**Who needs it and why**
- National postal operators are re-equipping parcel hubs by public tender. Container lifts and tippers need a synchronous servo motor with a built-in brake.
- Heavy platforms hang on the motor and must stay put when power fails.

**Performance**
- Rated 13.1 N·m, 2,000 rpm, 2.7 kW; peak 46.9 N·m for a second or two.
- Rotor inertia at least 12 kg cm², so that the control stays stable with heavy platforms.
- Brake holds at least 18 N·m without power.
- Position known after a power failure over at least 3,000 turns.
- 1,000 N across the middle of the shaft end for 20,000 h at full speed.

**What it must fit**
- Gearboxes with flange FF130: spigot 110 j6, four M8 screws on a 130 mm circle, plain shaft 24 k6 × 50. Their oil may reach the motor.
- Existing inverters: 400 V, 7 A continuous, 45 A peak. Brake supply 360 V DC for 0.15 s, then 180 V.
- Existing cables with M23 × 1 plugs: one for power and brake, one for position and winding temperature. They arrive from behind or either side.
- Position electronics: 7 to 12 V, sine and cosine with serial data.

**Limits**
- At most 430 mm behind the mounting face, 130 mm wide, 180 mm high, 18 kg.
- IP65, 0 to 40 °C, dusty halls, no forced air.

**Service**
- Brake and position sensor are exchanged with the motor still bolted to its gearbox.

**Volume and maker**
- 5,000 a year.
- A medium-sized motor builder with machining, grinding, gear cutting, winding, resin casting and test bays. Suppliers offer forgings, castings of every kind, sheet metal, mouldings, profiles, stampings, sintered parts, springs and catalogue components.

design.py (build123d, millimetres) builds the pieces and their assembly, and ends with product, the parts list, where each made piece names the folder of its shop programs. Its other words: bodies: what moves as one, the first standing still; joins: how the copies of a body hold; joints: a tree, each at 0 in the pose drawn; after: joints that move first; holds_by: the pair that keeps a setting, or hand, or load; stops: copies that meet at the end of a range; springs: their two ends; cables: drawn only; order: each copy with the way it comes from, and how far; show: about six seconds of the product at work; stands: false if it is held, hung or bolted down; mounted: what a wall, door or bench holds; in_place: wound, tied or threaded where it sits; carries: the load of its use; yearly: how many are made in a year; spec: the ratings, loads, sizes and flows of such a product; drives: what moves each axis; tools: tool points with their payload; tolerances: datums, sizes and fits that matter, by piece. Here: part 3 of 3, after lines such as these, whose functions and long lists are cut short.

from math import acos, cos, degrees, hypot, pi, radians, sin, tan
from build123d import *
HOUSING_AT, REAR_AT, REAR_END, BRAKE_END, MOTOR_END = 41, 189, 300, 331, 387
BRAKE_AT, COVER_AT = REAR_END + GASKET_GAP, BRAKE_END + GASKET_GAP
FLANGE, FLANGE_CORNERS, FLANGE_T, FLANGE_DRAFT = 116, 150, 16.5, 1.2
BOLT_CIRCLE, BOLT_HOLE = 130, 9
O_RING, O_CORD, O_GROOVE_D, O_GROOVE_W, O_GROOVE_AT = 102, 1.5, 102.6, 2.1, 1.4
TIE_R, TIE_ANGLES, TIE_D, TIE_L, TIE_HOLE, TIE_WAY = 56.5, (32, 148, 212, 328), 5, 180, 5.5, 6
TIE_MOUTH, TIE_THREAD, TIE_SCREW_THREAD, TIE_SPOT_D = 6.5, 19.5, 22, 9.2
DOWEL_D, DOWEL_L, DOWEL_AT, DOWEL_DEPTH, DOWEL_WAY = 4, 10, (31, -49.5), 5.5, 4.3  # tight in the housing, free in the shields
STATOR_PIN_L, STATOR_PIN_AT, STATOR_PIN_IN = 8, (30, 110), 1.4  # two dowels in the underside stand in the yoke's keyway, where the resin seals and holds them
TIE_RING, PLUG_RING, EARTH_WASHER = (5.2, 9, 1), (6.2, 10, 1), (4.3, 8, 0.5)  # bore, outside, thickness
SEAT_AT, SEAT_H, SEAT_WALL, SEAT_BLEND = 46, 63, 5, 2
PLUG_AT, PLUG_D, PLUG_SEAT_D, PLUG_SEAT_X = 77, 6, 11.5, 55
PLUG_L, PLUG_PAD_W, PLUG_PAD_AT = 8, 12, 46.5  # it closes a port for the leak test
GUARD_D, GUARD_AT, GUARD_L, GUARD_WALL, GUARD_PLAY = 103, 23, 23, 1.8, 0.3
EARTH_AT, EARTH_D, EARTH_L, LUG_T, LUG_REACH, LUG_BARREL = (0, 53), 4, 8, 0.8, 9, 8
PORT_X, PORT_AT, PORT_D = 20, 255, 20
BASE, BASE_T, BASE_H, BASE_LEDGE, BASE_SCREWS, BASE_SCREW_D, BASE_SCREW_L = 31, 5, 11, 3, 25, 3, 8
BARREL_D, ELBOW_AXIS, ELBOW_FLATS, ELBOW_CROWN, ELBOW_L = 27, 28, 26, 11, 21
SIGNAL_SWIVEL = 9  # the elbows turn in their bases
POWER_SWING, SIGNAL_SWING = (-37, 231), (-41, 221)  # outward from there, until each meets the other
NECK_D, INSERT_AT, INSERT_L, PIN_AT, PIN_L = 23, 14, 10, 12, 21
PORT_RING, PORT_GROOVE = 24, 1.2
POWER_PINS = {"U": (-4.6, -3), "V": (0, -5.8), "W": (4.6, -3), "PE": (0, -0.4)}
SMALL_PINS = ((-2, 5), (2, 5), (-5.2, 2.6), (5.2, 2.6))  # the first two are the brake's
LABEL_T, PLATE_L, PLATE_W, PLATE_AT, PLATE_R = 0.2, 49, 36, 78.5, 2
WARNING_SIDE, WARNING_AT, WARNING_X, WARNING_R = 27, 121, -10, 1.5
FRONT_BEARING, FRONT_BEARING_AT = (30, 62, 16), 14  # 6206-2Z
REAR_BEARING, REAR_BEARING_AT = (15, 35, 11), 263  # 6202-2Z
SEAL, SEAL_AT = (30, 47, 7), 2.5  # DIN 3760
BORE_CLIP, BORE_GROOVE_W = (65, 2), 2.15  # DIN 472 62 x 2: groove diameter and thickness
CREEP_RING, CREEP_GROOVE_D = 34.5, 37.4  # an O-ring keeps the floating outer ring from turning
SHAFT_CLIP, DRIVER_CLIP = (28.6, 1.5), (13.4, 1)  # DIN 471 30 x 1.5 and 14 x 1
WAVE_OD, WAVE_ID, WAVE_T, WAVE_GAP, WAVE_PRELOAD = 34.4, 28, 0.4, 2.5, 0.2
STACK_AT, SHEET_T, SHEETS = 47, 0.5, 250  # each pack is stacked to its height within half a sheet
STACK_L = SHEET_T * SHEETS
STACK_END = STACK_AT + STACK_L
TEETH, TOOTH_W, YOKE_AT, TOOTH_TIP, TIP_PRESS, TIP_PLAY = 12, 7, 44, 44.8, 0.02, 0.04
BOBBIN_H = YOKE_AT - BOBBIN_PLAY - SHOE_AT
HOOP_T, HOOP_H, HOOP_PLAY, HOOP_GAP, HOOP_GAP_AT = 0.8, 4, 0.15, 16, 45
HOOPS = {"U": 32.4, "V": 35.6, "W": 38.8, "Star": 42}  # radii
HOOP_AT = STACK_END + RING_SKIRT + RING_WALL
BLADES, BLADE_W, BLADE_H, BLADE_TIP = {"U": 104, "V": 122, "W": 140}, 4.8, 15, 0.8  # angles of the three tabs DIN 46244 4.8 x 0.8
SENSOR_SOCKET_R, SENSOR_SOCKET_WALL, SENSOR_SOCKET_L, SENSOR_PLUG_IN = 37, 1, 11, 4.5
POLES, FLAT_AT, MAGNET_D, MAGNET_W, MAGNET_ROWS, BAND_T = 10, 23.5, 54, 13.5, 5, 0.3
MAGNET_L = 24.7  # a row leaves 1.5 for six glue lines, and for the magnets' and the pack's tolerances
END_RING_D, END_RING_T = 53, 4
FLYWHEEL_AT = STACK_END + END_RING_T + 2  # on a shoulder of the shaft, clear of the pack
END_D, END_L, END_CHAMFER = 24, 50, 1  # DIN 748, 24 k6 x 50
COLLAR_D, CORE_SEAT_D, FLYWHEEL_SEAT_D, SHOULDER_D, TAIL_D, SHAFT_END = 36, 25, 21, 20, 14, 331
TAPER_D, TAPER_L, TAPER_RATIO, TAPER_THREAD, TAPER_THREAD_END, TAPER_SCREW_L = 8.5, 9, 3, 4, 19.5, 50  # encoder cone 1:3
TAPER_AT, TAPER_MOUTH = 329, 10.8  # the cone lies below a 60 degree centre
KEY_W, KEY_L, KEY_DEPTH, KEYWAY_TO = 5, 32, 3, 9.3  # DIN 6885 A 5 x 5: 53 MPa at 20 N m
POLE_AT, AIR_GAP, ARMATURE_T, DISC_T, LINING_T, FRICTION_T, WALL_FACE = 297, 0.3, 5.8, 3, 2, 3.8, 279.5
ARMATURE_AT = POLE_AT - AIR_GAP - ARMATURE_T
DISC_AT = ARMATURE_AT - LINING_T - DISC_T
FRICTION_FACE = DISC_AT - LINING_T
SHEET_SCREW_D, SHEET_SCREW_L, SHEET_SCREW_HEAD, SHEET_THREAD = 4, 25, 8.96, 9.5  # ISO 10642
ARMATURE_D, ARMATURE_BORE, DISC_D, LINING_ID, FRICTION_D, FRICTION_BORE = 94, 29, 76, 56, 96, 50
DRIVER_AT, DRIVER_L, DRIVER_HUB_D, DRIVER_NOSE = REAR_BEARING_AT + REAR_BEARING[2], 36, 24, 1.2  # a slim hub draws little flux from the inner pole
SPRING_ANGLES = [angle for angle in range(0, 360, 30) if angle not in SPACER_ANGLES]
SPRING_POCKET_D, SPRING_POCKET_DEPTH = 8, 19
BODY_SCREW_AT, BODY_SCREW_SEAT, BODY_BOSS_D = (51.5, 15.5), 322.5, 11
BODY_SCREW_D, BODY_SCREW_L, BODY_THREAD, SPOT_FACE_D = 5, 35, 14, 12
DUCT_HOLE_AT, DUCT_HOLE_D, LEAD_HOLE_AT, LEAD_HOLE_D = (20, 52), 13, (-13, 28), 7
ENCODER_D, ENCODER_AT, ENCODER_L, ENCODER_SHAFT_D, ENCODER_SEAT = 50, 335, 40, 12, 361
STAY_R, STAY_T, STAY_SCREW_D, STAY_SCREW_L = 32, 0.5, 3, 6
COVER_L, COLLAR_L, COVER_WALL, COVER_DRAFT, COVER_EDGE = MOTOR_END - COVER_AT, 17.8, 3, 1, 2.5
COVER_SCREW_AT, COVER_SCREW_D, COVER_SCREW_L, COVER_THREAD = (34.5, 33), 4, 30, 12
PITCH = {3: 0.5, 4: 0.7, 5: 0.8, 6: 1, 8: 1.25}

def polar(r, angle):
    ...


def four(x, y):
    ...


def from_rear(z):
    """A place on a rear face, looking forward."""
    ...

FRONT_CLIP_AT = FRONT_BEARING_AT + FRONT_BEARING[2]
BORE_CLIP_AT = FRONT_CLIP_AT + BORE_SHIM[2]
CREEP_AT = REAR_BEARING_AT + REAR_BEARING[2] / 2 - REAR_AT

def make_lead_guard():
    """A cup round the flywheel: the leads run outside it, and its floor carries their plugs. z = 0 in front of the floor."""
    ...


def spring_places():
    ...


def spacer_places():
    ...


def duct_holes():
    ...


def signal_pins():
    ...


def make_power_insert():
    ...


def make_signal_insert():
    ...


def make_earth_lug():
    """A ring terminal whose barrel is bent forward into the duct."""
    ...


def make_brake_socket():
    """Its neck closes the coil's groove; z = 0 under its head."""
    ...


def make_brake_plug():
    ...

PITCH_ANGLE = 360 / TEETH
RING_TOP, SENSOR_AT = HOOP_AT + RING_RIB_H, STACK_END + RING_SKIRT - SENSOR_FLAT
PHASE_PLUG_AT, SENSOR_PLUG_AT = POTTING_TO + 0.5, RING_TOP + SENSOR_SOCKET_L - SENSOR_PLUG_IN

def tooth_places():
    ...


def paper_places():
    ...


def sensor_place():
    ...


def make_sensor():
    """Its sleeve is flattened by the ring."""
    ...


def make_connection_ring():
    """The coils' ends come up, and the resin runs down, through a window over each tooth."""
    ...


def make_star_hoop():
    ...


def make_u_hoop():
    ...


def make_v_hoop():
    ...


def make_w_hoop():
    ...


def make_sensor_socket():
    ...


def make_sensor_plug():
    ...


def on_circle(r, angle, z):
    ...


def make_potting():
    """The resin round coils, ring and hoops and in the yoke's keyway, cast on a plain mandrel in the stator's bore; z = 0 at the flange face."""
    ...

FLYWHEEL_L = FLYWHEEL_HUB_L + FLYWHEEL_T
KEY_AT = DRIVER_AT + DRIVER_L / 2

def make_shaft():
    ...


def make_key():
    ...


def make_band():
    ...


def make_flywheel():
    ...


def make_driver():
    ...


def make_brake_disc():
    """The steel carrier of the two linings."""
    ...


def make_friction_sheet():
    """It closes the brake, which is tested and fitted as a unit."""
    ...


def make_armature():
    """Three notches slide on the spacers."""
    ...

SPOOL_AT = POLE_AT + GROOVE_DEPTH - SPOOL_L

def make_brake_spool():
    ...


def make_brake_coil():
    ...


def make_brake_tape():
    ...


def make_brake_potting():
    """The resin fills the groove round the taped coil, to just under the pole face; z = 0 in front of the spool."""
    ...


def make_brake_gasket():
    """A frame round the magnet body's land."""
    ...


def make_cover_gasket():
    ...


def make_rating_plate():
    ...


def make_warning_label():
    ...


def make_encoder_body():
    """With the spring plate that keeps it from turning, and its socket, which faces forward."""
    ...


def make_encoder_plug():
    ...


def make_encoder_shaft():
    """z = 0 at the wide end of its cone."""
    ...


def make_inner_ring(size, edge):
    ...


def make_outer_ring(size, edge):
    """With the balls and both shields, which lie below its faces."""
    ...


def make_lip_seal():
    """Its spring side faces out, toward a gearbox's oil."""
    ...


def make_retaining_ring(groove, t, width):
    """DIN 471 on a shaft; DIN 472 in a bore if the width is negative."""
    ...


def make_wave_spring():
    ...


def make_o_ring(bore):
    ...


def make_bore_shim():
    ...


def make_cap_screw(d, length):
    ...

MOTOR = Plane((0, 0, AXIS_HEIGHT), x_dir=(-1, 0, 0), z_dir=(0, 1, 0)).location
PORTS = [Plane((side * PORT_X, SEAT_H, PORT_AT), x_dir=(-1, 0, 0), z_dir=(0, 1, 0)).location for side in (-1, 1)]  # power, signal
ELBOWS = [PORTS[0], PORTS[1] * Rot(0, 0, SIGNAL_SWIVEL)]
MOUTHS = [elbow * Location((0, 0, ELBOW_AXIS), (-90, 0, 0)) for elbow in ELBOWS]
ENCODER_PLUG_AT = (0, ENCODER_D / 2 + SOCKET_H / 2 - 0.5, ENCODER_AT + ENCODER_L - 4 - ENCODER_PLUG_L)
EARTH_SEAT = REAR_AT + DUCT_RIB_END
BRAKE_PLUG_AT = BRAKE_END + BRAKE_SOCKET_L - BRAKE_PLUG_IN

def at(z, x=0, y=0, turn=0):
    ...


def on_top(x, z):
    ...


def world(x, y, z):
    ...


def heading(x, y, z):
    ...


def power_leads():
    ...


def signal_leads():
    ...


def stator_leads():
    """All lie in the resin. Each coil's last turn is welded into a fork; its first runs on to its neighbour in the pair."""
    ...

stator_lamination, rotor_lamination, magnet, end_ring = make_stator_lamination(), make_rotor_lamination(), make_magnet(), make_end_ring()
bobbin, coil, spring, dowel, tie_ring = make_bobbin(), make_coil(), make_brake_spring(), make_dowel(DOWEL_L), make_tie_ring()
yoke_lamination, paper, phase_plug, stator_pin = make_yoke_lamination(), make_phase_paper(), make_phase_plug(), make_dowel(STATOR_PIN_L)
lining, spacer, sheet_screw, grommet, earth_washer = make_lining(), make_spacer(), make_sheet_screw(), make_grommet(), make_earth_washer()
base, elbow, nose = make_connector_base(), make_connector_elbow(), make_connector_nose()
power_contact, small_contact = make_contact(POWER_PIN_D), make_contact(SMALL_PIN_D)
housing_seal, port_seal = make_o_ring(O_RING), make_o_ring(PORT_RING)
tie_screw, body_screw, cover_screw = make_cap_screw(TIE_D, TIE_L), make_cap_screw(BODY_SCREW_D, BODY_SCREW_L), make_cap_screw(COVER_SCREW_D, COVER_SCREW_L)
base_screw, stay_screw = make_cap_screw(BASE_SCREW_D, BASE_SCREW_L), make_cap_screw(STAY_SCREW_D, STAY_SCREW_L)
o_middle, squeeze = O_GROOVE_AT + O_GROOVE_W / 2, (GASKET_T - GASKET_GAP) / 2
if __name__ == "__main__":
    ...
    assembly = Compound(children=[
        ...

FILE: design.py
        at(REAR_AT + GUARD_AT) * make_lead_guard(),  # Lead guard-1
        on_top(0, PLATE_AT) * make_rating_plate(),  # Rating plate-1
        on_top(WARNING_X, WARNING_AT) * make_warning_label(),  # Warning label-1
        *[at(STACK_AT + SHEET_T * k) * stator_lamination for k in range(SHEETS)],  # Stator lamination
        *[at(STACK_AT + SHEET_T * k) * yoke_lamination for k in range(SHEETS)],  # Yoke lamination
        *[MOTOR * place * bobbin for place in tooth_places()],  # Bobbin
        *[MOTOR * place * coil for place in tooth_places()],  # Coil
        *[MOTOR * place * paper for place in paper_places()],  # Phase paper
        at(0) * make_potting(),  # Potting-1
        MOTOR * sensor_place() * make_sensor(),  # Winding sensor-1

        at(STACK_END) * make_connection_ring(),  # Connection ring-1
        at(HOOP_AT) * make_star_hoop(),  # Star hoop-1
        at(HOOP_AT) * make_u_hoop(),  # U hoop-1
        at(HOOP_AT) * make_v_hoop(),  # V hoop-1
        at(HOOP_AT) * make_w_hoop(),  # W hoop-1
        *[MOTOR * on_circle(HOOPS[name], angle, PHASE_PLUG_AT) * phase_plug for name, angle in BLADES.items()],  # Phase plug
        MOTOR * on_circle(SENSOR_SOCKET_R, HOOP_GAP_AT, RING_TOP) * make_sensor_socket(),  # Sensor socket-1
        MOTOR * on_circle(SENSOR_SOCKET_R, HOOP_GAP_AT, SENSOR_PLUG_AT) * make_sensor_plug(),  # Sensor plug-1
        at(0) * make_shaft(),  # Shaft-1
        *[at(z) * end_ring for z in (STACK_AT - END_RING_T, STACK_END)],  # End ring
        *[at(STACK_AT + SHEET_T * k) * rotor_lamination for k in range(SHEETS)],  # Rotor lamination
        *[at(STACK_AT + STACK_L * (row + 0.5) / MAGNET_ROWS - MAGNET_L / 2, turn=360 * pole / POLES) * magnet for row in range(MAGNET_ROWS) for pole in range(POLES)],  # Magnet
        at(STACK_AT) * make_band(),  # Band-1
        at(FLYWHEEL_AT) * make_flywheel(),  # Flywheel-1
        at(FRONT_BEARING_AT) * make_inner_ring(FRONT_BEARING, 1),  # Front bearing inner-1
        at(FRONT_BEARING_AT) * make_outer_ring(FRONT_BEARING, 1),  # Front bearing outer-1
        at(REAR_BEARING_AT) * make_inner_ring(REAR_BEARING, 0.4),  # Rear bearing inner-1
        at(REAR_BEARING_AT) * make_outer_ring(REAR_BEARING, 0.4),  # Rear bearing outer-1
        at(FRONT_CLIP_AT) * make_bore_shim(),  # Bore shim-1
        at(REAR_AT + CREEP_AT) * make_o_ring(CREEP_RING),  # Creep ring-1
        at(BORE_CLIP_AT) * make_retaining_ring(*BORE_CLIP, -5.5),  # Bore ring-1
        at(FRONT_BEARING_AT - SHAFT_CLIP[1]) * make_retaining_ring(*SHAFT_CLIP, 3.5),  # Shaft ring-1
        at(SEAL_AT) * make_lip_seal(),  # Lip seal-1
        at(REAR_BEARING_AT + REAR_BEARING[2] - WAVE_PRELOAD / 2) * make_wave_spring(),  # Wave spring-1
        at(KEY_AT, 0, TAIL_D / 2 - KEY_DEPTH) * make_key(),  # Key-1
        at(DRIVER_AT) * make_driver(),  # Driver-1
        at(DRIVER_AT + DRIVER_L) * make_retaining_ring(*DRIVER_CLIP, 2.1),  # Driver ring-1
        at(FRICTION_FACE - FRICTION_T) * make_friction_sheet(),  # Friction sheet-1
        *[at(FRICTION_FACE, *place) * spacer for place in spacer_places()],  # Spacer
        *[at(0, *place) * from_rear(FRICTION_FACE - FRICTION_T) * sheet_screw for place in spacer_places()],  # Sheet screw
        at(DISC_AT) * make_brake_disc(),  # Brake disc-1
        *[at(z) * lining for z in (FRICTION_FACE, DISC_AT + DISC_T)],  # Lining
        at(ARMATURE_AT) * make_armature(),  # Armature-1
        *[at(POLE_AT - AIR_GAP, *place) * spring for place in spring_places()],  # Brake spring
        at(SPOOL_AT) * make_brake_spool(),  # Brake spool-1
        at(SPOOL_AT) * make_brake_coil(),  # Brake coil-1
        at(SPOOL_AT) * make_brake_tape(),  # Brake tape-1
        at(SPOOL_AT) * make_brake_potting(),  # Brake potting-1
        at(BRAKE_END, *LEAD_HOLE_AT) * make_brake_socket(),  # Brake socket-1
        at(BRAKE_PLUG_AT, *LEAD_HOLE_AT) * make_brake_plug(),  # Brake plug-1
        *[at(BRAKE_END, *place) * grommet for place in duct_holes()],  # Grommet
        at(REAR_END - squeeze) * make_brake_gasket(),  # Brake gasket-1
        *[at(BODY_SCREW_SEAT, *place) * tie_ring for place in four(*BODY_SCREW_AT)],  # Tie ring
        *[at(BODY_SCREW_SEAT + TIE_RING[2], *place) * body_screw for place in four(*BODY_SCREW_AT)],  # Brake screw
        at(ENCODER_AT) * make_encoder_body(),  # Encoder body-1
        at(TAPER_AT) * make_encoder_shaft(),  # Encoder shaft-1
        at(ENCODER_SEAT) * make_cap_screw(TAPER_THREAD, TAPER_SCREW_L),  # Encoder screw-1
        *[at(BRAKE_END + STAY_T, side * STAY_R) * stay_screw for side in (1, -1)],  # Stay screw
        MOTOR * Pos(ENCODER_PLUG_AT) * make_encoder_plug(),  # Encoder plug-1
        at(BRAKE_END - squeeze) * make_cover_gasket(),  # Cover gasket-1
        *[at(COVER_AT + COLLAR_L + EARTH_WASHER[2], *place) * cover_screw for place in four(*COVER_SCREW_AT)],  # Cover screw
        at(EARTH_SEAT, *EARTH_AT) * make_earth_lug(),  # Earth lug-1
        at(EARTH_SEAT + LUG_T, *EARTH_AT) * earth_washer,  # Earth washer-1
        *[at(COVER_AT + COLLAR_L, *place) * earth_washer for place in four(*COVER_SCREW_AT)],  # Earth washer
        at(EARTH_SEAT + LUG_T + EARTH_WASHER[2], *EARTH_AT) * make_cap_screw(EARTH_D, EARTH_L),  # Earth screw-1
        *[MOTOR * port * Pos(0, 0, PORT_GROOVE / 2) * port_seal for port in PORTS],  # Connector seal
        *[MOTOR * port * base for port in PORTS],  # Connector base
        *[MOTOR * port * Pos(x, y, BASE_LEDGE) * base_screw for port in PORTS for x, y in four(BASE_SCREWS / 2, BASE_SCREWS / 2)],  # Connector screw
        *[MOTOR * place * elbow for place in ELBOWS],  # Connector elbow
        *[MOTOR * mouth * Pos(0, 0, ELBOW_L) * nose for mouth in MOUTHS],  # Connector nose
        MOTOR * MOUTHS[0] * Pos(0, 0, INSERT_AT) * make_power_insert(),  # Power insert-1
        MOTOR * MOUTHS[1] * Pos(0, 0, INSERT_AT) * make_signal_insert(),  # Signal insert-1
        *[MOTOR * MOUTHS[0] * Pos(*pin, PIN_AT) * power_contact for pin in POWER_PINS.values()],  # Power contact
        *[MOTOR * mouth * Pos(*pin, PIN_AT) * small_contact for mouth, pins in zip(MOUTHS, (SMALL_PINS, signal_pins())) for pin in pins],  # Small contact
    ])


# ---------------------------------------------------------------- The product

def copies(name, count, first=1):
    return [f"{name}-{k}" for k in range(first, first + count)]


def made(name, material, finish, **more):
    return {name: {"folder": name.lower().replace(" ", "_"), "material": material, "finish": finish, **more}}


def bought(name, what, material, finish, **more):
    return {name: {"bought": what, "material": material, "finish": finish, **more}}


def put(names, way, travel):
    return {"put": [names] if isinstance(names, str) else names, "from": way, "travel": travel}


def group(name, first, *steps):
    return {"group": name, "steps": [{"put": [first]}, *steps]}


def tooth_steps(k):
    """A bobbin is wound, and then pushed onto its tooth from outside."""
    name = f"tooth {k + 1}"
    return [group(name, BOBBINS[k], {"put": [COILS[k]], "in_place": "wound"}), put(f"@{name}", heading(*polar(1, PITCH_ANGLE * k), 0), BOBBIN_H + 4)]


def connector_steps(number, swivel, insert, contacts):
    """The insert is loaded on the bench with its crimped leads, whose free ends are drawn through the elbow and the port."""
    along, across = polar(1, swivel)
    mouth, name, screws = heading(across, 0, along), f"pins {number}", copies("Connector screw", 4, 4 * number - 3)
    slipped = [{"put": [screw], "path": [heading(0, BASE_H, 0), heading(side * 7, 0, 7), heading(0, 35, 0)]} for screw, side in zip(screws, (-1, 1))]
    return [put([f"Connector {part}-{number}" for part in ("base", "elbow", "nose")], UP, 15), *slipped, put(screws[2:], UP, 40),
            group(name, insert, put(contacts, mouth, 15)), put(f"@{name}", mouth, 26)]


FRONT, REAR, UP = heading(0, 0, -1), heading(0, 0, 1), heading(0, 1, 0)
BLACK = "#1e1f21 paint"
STATOR_PACK, YOKE_PACK, ROTOR_PACK = (copies(f"{name} lamination", SHEETS) for name in ("Stator", "Yoke", "Rotor"))
MAGNETS, BOBBINS, COILS, BRAKE_SPRINGS = copies("Magnet", POLES * MAGNET_ROWS), copies("Bobbin", TEETH), copies("Coil", TEETH), copies("Brake spring", len(SPRING_ANGLES))
HOOP_COPIES = [f"{name} hoop-1" for name in HOOPS]
POWER_CONTACTS = copies("Power contact", len(POWER_PINS)) + copies("Small contact", len(SMALL_PINS))
SIGNAL_CONTACTS = copies("Small contact", len(signal_pins()), len(SMALL_PINS) + 1)
PAPERS, STATOR_PLUGS = copies("Phase paper", TEETH // 2), [*copies("Phase plug", len(BLADES)), "Sensor plug-1"]
ENCODER = "multiturn absolute encoder, Hiperface, 1024 periods, 4096 turns, 7 to 12 V 80 mA, cone 1:3, with spring plate"
RECEPTACLE = "M23 x 1 angled receptacle with friction swivel and flange, holes 25 x 25, 630 V, IP67"

product = {
    "name": "Synchronous servo motor with flywheel, brake and multiturn encoder",
    "yearly": 5000,
    "pieces": {
        **made("Housing", "aluminium 6063-T6", BLACK),
        **made("Front shield", "aluminium A356", "aluminium"),
        **made("Rear shield", "aluminium A356", BLACK),
        **made("Magnet body", "ductile iron", BLACK),  # ferritic, EN-GJS-400-15, as it carries the brake's flux
        **made("Encoder cover", "aluminium A380", BLACK),
        **made("Shaft", "steel C45", "steel"),
        **made("Stator lamination", "electrical steel M400-50A", "steel"),
        **made("Yoke lamination", "electrical steel M400-50A", "steel"),
        **made("Phase paper", "PET", "white plastic"),  # polyester film faced with aramid paper, class F
        **made("Rotor lamination", "electrical steel M400-50A", "steel"),
        **made("Bobbin", "PPS-GF40", "#e8dfc0 plastic"),
        **made("Connection ring", "PPS-GF40", "#e8dfc0 plastic"),
        **made("Lead guard", "PBT-GF30 V0", "#e8dfc0 plastic"),
        **{piece: entry for name in HOOPS for piece, entry in made(f"{name} hoop", "copper", "tin").items()},
        **made("End ring", "aluminium 6061-T6", "aluminium"),
        **made("Flywheel", "steel C45", "blackened steel"),
        **made("Driver", "steel C45", "steel"),
        **made("Brake disc", "steel C45", "blackened steel"),
        **made("Friction sheet", "stainless steel 304", "stainless steel"),
        **made("Spacer", "steel C45", "steel"),
        **made("Armature", "steel DC01", "blackened steel"),
        **made("Brake spool", "PBT-GF30 V0", "blue plastic"),
        **made("Brake spring", "spring steel", "steel"),
        **made("Brake gasket", "rubber FKM", "black rubber"),
        **made("Cover gasket", "rubber FKM", "black rubber"),
        **made("Rating plate", "PET", "#e6e6dc plastic"),
        **made("Warning label", "PET", "#f0c814 plastic"),
        **bought("Coil", "enamelled copper wire 0.71, grade 2, class 200, 86 turns, 1.08 ohm", "copper", "copper", grams=88),
        **bought("Brake coil", "self-bonding enamelled copper wire 0.14, class 200, 4500 turns, 1005 ohm, 180 V 32 W", "copper", "copper", grams=124),
        **bought("Potting", "alumina-filled two-part epoxy potting resin, 180 C", "epoxy resin", "#8a5a2b plastic", grams=275),
        **bought("Brake potting", "two-part epoxy potting resin, 180 C", "epoxy resin", "#8a5a2b plastic", grams=12),
        **bought("Brake tape", "glass-cloth insulating tape, two laps, 5 kV, 180 C", "glass cloth", "white plastic", grams=2),
        **bought("Band", "aramid roving in epoxy resin", "aramid", "#d8b94a plastic", grams=9),
        **bought("Magnet", f"neodymium magnet N42UH, loaf segment 13.5 x 3.5 x {MAGNET_L}, 180 C", "sintered NdFeB", "nickel", grams=8.1),
        **bought("Lining", f"brake lining ring {DISC_D} x {LINING_ID} x {LINING_T}, resin-bonded aramid, friction 0.38 on steel, 250 C", "friction material", "#7a4630 plastic", grams=8),
        **bought("Phase plug", "insulated flag receptacle for a 4.8 x 0.8 tab, with panel collar, 630 V 20 A, 150 C", "PA6", "white plastic", grams=1.5),
        **bought("Sensor socket", "keyed 2-pole sensor plug and socket, with panel collar, 1 A, 150 C", "PA6", "white plastic", grams=0.5),
        **bought("Sensor plug", "keyed 2-pole sensor plug and socket, with panel collar, 1 A, 150 C", "PA6", "white plastic", grams=0.5),
        **bought("Bore shim", "shim ring for a 62 bore, 0.1 to 0.4 thick as picked", "spring steel", "steel"),
        **bought("Winding sensor", "KTY84-130 temperature sensor with double-sleeved leads, 4 kV, 2 mA", "PET", "white plastic", grams=0.2),
        **bought("Front bearing inner", "ball bearing 6206-2Z C3, 30 x 62 x 16", "bearing steel 100Cr6", "steel", grams=60),
        **bought("Front bearing outer", "ball bearing 6206-2Z C3, 30 x 62 x 16", "bearing steel 100Cr6", "steel", grams=140),
        **bought("Rear bearing inner", "ball bearing 6202-2Z C3, 15 x 35 x 11", "bearing steel 100Cr6", "steel", grams=13),
        **bought("Rear bearing outer", "ball bearing 6202-2Z C3, 15 x 35 x 11", "bearing steel 100Cr6", "steel", grams=32),
        **bought("Bore ring", "circlip DIN 472 62 x 2", "spring steel", "blackened steel", flexible=True),
        **bought("Shaft ring", "circlip DIN 471 30 x 1.5", "spring steel", "blackened steel", flexible=True),
        **bought("Driver ring", "circlip DIN 471 14 x 1", "spring steel", "blackened steel", flexible=True),
        **bought("Wave spring", "wave spring washer for a 35 bearing, 3.6 high, 110 N at 2.5", "spring steel", "steel", flexible=True),
        **bought("Lip seal", "shaft seal DIN 3760 A 30 x 47 x 7 FKM", "rubber FKM", "#2b2422 rubber", grams=12),
        **bought("Key", f"parallel key DIN 6885 A {KEY_W} x {KEY_W} x {KEY_L}", "steel C45", "steel"),
        **bought("Encoder body", ENCODER, "aluminium", "aluminium", grams=170),
        **bought("Encoder shaft", ENCODER, "stainless steel", "stainless steel", grams=30),
        **bought("Encoder plug", "keyed 8-pole encoder plug, 1.25 pitch, 1 A", "PA6", "white plastic", grams=1),
        **bought("Brake socket", "keyed 2-pole plug and socket, 400 V 3 A", "PA6", "white plastic", grams=2),
        **bought("Brake plug", "keyed 2-pole plug and socket, 400 V 3 A", "PA6", "white plastic", grams=1),
        **bought("Earth lug", "angled ring terminal M4, 1.5 mm2", "copper", "tin", grams=1),
        **bought("Earth washer", "serrated lock washer DIN 6798 A 4.3", "spring steel", "zinc steel"),
        **bought("Tie ring", "sealing ring DIN 7603 A 5 x 9", "copper", "copper"),
        **bought("Side ring", "sealing ring DIN 7603 A 6 x 10", "copper", "copper"),
        **bought("Grommet", "slit grommet for a 13 hole, bore 7", "silicone", "black rubber"),
        **bought("Connector base", RECEPTACLE, "zinc", BLACK, grams=30),
        **bought("Connector elbow", RECEPTACLE, "zinc", BLACK, grams=70),
        **bought("Connector nose", RECEPTACLE, "brass", "#b9b49c metal", grams=15),
        **bought("Power insert", "M23 insulator, 8 poles, 630 V", "PBT", "#a3201c plastic", grams=4),
        **bought("Signal insert", "M23 insulator, 12 poles, 160 V", "PBT", "#c9a227 plastic", grams=4),
        **bought("Power contact", "crimp pin 2 mm, 30 A", "brass", "gold"),
        **bought("Small contact", "crimp pin 1 mm, 7 A", "brass", "gold"),
        "Housing seal": {"bought": f"ORING {O_RING}x{O_CORD}", "material": "rubber FKM"},
        "Connector seal": {"bought": f"ORING {PORT_RING}x{O_CORD}", "material": "rubber FKM"},
        "Creep ring": {"bought": f"ORING {CREEP_RING}x{O_CORD}", "material": "rubber FKM"},
        "Stator pin": {"bought": f"ISO2338 {DOWEL_D}x{STATOR_PIN_L}"},
        "Dowel": {"bought": f"ISO2338 {DOWEL_D}x{DOWEL_L}"},
        **bought("Tie screw", f"socket head tie screw M{TIE_D} x {TIE_L}, class 10.9", "bolt steel 23MnB4", "zinc steel",
                 threads=[{"male": True, "d": TIE_D, "pitch": PITCH[TIE_D], "from": [0, 0, TIE_SCREW_THREAD - TIE_L], "to": [0, 0, -TIE_L]}]),
        # Screws without a serrated washer are set in medium thread-locking adhesive; black heads are painted after fitting
        "Sheet screw": {"bought": f"ISO10642 M{SHEET_SCREW_D}x{SHEET_SCREW_L}"},
        "Brake screw": {"bought": f"ISO4762 M{BODY_SCREW_D}x{BODY_SCREW_L}", "finish": BLACK},
        "Cover screw": {"bought": f"ISO4762 M{COVER_SCREW_D}x{COVER_SCREW_L}", "finish": BLACK},
        "Connector screw": {"bought": f"ISO4762 M{BASE_SCREW_D}x{BASE_SCREW_L}", "finish": BLACK},
        "Side screw": {"bought": f"ISO7380 M{PLUG_D}x{PLUG_L}", "finish": BLACK},
        "Encoder screw": {"bought": f"ISO4762 M{TAPER_THREAD}x{TAPER_SCREW_L}"},
        "Stay screw": {"bought": f"ISO4762 M{STAY_SCREW_D}x{STAY_SCREW_L}"},
        "Earth screw": {"bought": f"ISO4762 M{EARTH_D}x{EARTH_L}"},
    },
    "bodies": {
        "frame": ["Housing-1"],
        "rotor": ["Shaft-1", "End ring-1", "End ring-2", *ROTOR_PACK, *MAGNETS, "Band-1", "Flywheel-1", "Front bearing inner-1", "Rear bearing inner-1",
                  "Shaft ring-1", "Key-1", "Driver-1", "Driver ring-1", "Encoder shaft-1", "Encoder screw-1"],
        "disc": ["Brake disc-1", "Lining-1", "Lining-2"],
        "armature": ["Armature-1"],
        "power elbow": ["Connector elbow-1", "Connector nose-1", "Power insert-1", *POWER_CONTACTS],
        "signal elbow": ["Connector elbow-2", "Connector nose-2", "Signal insert-1", *SIGNAL_CONTACTS],
    },
    "joins": [
        # The packs are bonded by the varnish on their sheets
        *[[a, b, "glue"] for pack in (STATOR_PACK, YOKE_PACK, ROTOR_PACK) for a, b in zip(pack, pack[1:])],
        *[[star, yoke, "press"] for star, yoke in zip(STATOR_PACK, YOKE_PACK)],
        *[[sheet, "Housing-1", "press"] for sheet in YOKE_PACK],
        *[[sheet, "Shaft-1", "press"] for sheet in ROTOR_PACK],
        *[[name, "Potting-1", "glue"] for name in (*BOBBINS, *COILS, *PAPERS, *HOOP_COPIES, *copies("Stator pin", 2), "Winding sensor-1", "Sensor socket-1", "Connection ring-1", "Housing-1")],
        *[[name, "Lead guard-1", "press"] for name in STATOR_PLUGS],
        *[[magnet, ROTOR_PACK[(2 * (k // POLES) + 1) * SHEETS // (2 * MAGNET_ROWS)], "glue"] for k, magnet in enumerate(MAGNETS)],
        ["End ring-1", ROTOR_PACK[0], "glue"], ["End ring-2", ROTOR_PACK[-1], "glue"], ["Lining-1", "Brake disc-1", "glue"], ["Lining-2", "Brake disc-1", "glue"],
        *[[magnet, "Band-1", "glue"] for magnet in MAGNETS],
        *[[name, "Shaft-1", "press"] for name in ("End ring-1", "End ring-2", "Flywheel-1", "Front bearing inner-1", "Rear bearing inner-1", "Driver-1")],
        ["Shaft ring-1", "Shaft-1", "snap"], ["Driver ring-1", "Shaft-1", "snap"], ["Bore ring-1", "Front shield-1", "snap"],
        ["Lip seal-1", "Front shield-1", "press"], ["Front bearing outer-1", "Front shield-1", "press"],
        *[[name, "Housing-1", "press"] for name in (*copies("Dowel", 2), *copies("Stator pin", 2))],
        *[[name, "Magnet body-1", "glue"] for name in ("Brake potting-1", "Brake socket-1")],
        *[[name, "Brake spool-1", "glue"] for name in ("Brake potting-1", "Brake coil-1")],
        ["Brake tape-1", "Brake coil-1", "glue"], ["Brake tape-1", "Brake potting-1", "glue"],
        *[[name, "Magnet body-1", "press"] for name in copies("Grommet", 2)],
        # Plug, inserts and contacts latch by small clips of their own
        ["Encoder plug-1", "Encoder body-1", "press"], ["Connector elbow-1", "Power insert-1", "press"], ["Connector elbow-2", "Signal insert-1", "press"],
        *[[contact, "Power insert-1", "press"] for contact in POWER_CONTACTS],
        *[[contact, "Signal insert-1", "press"] for contact in SIGNAL_CONTACTS],
        ["Rating plate-1", "Housing-1", "glue"], ["Warning label-1", "Housing-1", "glue"],
    ],
    "joints": [
        {"name": "shaft", "type": "hinge", "on": "frame", "moves": "rotor", "at": world(0, 0, 0), "axis": FRONT, "after": {"brake": AIR_GAP, "disc": AIR_GAP / 2}},
        {"name": "brake", "type": "slide", "on": "frame", "moves": "armature", "at": world(0, 0, ARMATURE_AT), "axis": REAR, "range": [0, AIR_GAP]},
        {"name": "disc", "type": "slide", "on": "rotor", "moves": "disc", "at": world(0, 0, DISC_AT), "axis": REAR, "range": [0, AIR_GAP], "after": {"brake": AIR_GAP}},
        *[{"name": f"{name} swivel", "type": "hinge", "on": "frame", "moves": f"{name} elbow", "at": world(side * PORT_X, SEAT_H, PORT_AT), "axis": heading(0, side, 0),
           "range": list(swing), "holds_by": [f"Connector base-{number}", f"Connector elbow-{number}"]}
          for name, number, side, swing in (("power", 1, -1, POWER_SWING), ("signal", 2, 1, SIGNAL_SWING))],
    ],
    "stops": [
        {"joint": "brake", "at": 0, "between": ["Armature-1", "Lining-2"]}, {"joint": "brake", "at": AIR_GAP, "between": ["Armature-1", "Magnet body-1"]},
        {"joint": "disc", "at": 0, "between": ["Lining-1", "Friction sheet-1"]}, {"joint": "disc", "at": AIR_GAP, "between": ["Lining-2", "Armature-1"]},
        *[{"joint": "power swivel", "at": end, "between": ["Connector nose-1", "Connector elbow-2"]} for end in POWER_SWING],
        *[{"joint": "signal swivel", "at": end, "between": ["Connector nose-2", "Connector elbow-1"]} for end in SIGNAL_SWING],
    ],
    "springs": [{"copy": name, "from": ["armature", world(*place, POLE_AT - AIR_GAP)], "to": ["frame", world(*place, POLE_AT + SPRING_POCKET_DEPTH)]} for name, place in zip(BRAKE_SPRINGS, spring_places())],
    "drives": [
        {"joint": "shaft", "by": ["Coil-1", "Magnet-1"], "rated": 13.1, "peak": 46.9, "speed": 2000 * 6, "brake": True},
    ],
    "tools": [{"on": "Shaft-1", "at": world(0, 0, -END_L / 2), "payload_kg": 100}],
    # Supplies, all from the inverter's cabinet, which also holds the fuses, and the stop circuit that cuts the phases and the brake.
    #   Motor: 3 x 400 V, 6.3 A standing and 39 A for a second or two; power contacts U, V, W, three 1.5 mm2 leads, the phase plugs, the hoops' blades and welded forks, twelve coils in star, 1.08 ohm a phase.
    #   Earth: the fourth power contact, a 1.5 mm2 lead, a screw of its own in the rear shield; bare joint faces, and serrated washers on the cover, carry it on.
    #   Brake: from the cabinet's over-exciting rectifier, 360 V DC for 0.15 s to lift and 180 V, 0.18 A to hold; two small contacts of the power connector, the brake plug, the coil.
    #   Encoder: 7 to 12 V, 80 mA; eight leads (supply, sine, cosine, data) from the signal connector to its plug.
    #   Winding sensor: 2 mA; two leads from the signal connector to the sensor plug.
    "cables": [*power_leads(), *signal_leads(), *stator_leads()],
    "order": [
        # The motor is built up on its shaft: each press fit is made with the shaft's other end on the anvil, and no force passes a bearing's balls
        {"put": ["Shaft-1"]}, put("End ring-1", REAR, 295), *[put(sheet, REAR, SHAFT_END - STACK_AT + 2) for sheet in ROTOR_PACK], put("End ring-2", REAR, 165),
        put("Flywheel-1", REAR, 160), *[put(magnet, heading(*polar(1, 360 * k / POLES), 0), 10) for k, magnet in enumerate(MAGNETS)], {"put": ["Band-1"], "in_place": "wound"},
        put(["Rear bearing inner-1", "Rear bearing outer-1"], REAR, 70), put("Key-1", UP, 10),
        # The rear shield is wired while it is open at both ends; the guard takes the stator's plugs once it is seated, and the spare lead goes into the service loops
        group("rear", "Rear shield-1", put("Wave spring-1", FRONT, 90), put("Creep ring-1", FRONT, 90), put("Side ring-1", heading(-1, 0, 0), 5), put("Side screw-1", heading(-1, 0, 0), 12),
              put(copies("Connector seal", 2), UP, 10), *connector_steps(1, 0, "Power insert-1", POWER_CONTACTS), *connector_steps(2, SIGNAL_SWIVEL, "Signal insert-1", SIGNAL_CONTACTS),
              put("Earth lug-1", REAR, 25), put("Earth washer-1", REAR, 25), put("Earth screw-1", REAR, 25)),
        put("@rear", REAR, 145), put("Driver-1", REAR, 60), put("Driver ring-1", REAR, 25),  # the shaft stands on its output end
        put("Lead guard-1", FRONT, 295), put(STATOR_PLUGS, FRONT, 28),  # from here to the lip seal it stands on its tail
        group("stator", STATOR_PACK[0], *[put(sheet, REAR, 2) for sheet in STATOR_PACK[1:]],
              *[step for k in range(TEETH) for step in tooth_steps(k)],
              *[put(paper, REAR, 140) for paper in PAPERS],
              group("yoke", YOKE_PACK[0], *[put(sheet, REAR, 2) for sheet in YOKE_PACK[1:]]), put("@yoke", REAR, 140),
              put("Winding sensor-1", REAR, 15), put("Connection ring-1", REAR, 15), put(HOOP_COPIES, REAR, 8), put("Sensor socket-1", REAR, 8),
              group("housing", "Housing-1", put(copies("Stator pin", 2), heading(0, -1, 0), 12)),
              put("@housing", FRONT, 165),  # at 180 C, to shrink onto the stator
              {"put": ["Potting-1"], "in_place": "poured"},
              put(["Housing seal-1", "Dowel-1"], FRONT, 12), put(["Housing seal-2", "Dowel-2"], REAR, 12)),
        put("@stator", FRONT, 250),  # register and dowel lead its blades into the plugs
        group("flange", "Front shield-1", put(["Front bearing inner-1", "Front bearing outer-1"], REAR, 30), put("Bore shim-1", REAR, 15), put("Bore ring-1", REAR, 15)),
        put("@flange", FRONT, 95),  # a sleeve through the seal's seat presses on the bearing's inner ring
        put("Shaft ring-1", FRONT, 66), put("Lip seal-1", FRONT, 62), put(copies("Tie ring", 4), REAR, 100), put(copies("Tie screw", 4), REAR, 280),
        # The brake is built pole face up and closed by its three screws; a feeler gauge reaches its air gap all round
        group("spool", "Brake spool-1", {"put": ["Brake coil-1"], "in_place": "wound"}, {"put": ["Brake tape-1"], "in_place": "wound"}),
        group("disc", "Brake disc-1", put("Lining-1", FRONT, 5), put("Lining-2", REAR, 5)),
        group("brake", "Magnet body-1", put("@spool", FRONT, 25), put("Brake socket-1", REAR, 15), {"put": ["Brake potting-1"], "in_place": "poured"},
              put(BRAKE_SPRINGS, FRONT, 25), put("Armature-1", FRONT, 10), put(copies("Spacer", 3), FRONT, 10), put("@disc", FRONT, 10), put("Friction sheet-1", FRONT, 10),
              put(copies("Sheet screw", 3), FRONT, 28), put("Brake gasket-1", FRONT, 25)),
        put("@brake", REAR, 55), put(copies("Tie ring", 4, 5), REAR, 12), put(copies("Brake screw", 4), REAR, 45), put(copies("Grommet", 2), REAR, 15), put("Brake plug-1", REAR, 10),
        put(["Encoder body-1", "Encoder shaft-1"], REAR, 15), put("Encoder screw-1", REAR, 68), put(copies("Stay screw", 2), REAR, 55),
        {"put": ["Encoder plug-1"], "path": [heading(0, 0, -8), heading(0, 40, 0)]},
        put("Cover gasket-1", REAR, 50), put("Encoder cover-1", REAR, 50), put(copies("Earth washer", 4, 2), REAR, 40), put(copies("Cover screw", 4), REAR, 70),
        put(["Rating plate-1", "Warning label-1"], UP, 10),
    ],
    "show": [
        {"move": {"brake": AIR_GAP, "disc": AIR_GAP / 2}, "seconds": 0.5},
        {"move": {"shaft": 1080}, "seconds": 2.5},
        {"move": {"shaft": 360}, "seconds": 2},
        {"move": {"brake": 0, "disc": 0}, "seconds": 0.5},
    ],
    "tolerances": {"Flywheel": {"general": "ISO 2768-mK", "features": [{"at": [0, 0, FLYWHEEL_L / 2], "size": "H7"}]}},
    "carries": [{"on": ["Shaft-1"], "newtons": 1000}],
    "stands": False,
    "mounted": ["Front shield-1"],
    "spec": {"size": [FLANGE, MOTOR_END + END_L, None], "grams": 15600, "volts": 400, "watts": 2700, "ip": 65, "mates": [["Front shield-1", f"PCD {BOLT_CIRCLE}"]],
             "loads": [{"on": "Shaft-1", "newtons": 1000, "way": [0, 0, -1], "at": world(0, 0, -END_L / 2)}, {"joint": "shaft", "newton_metres": 46.9}]},
}
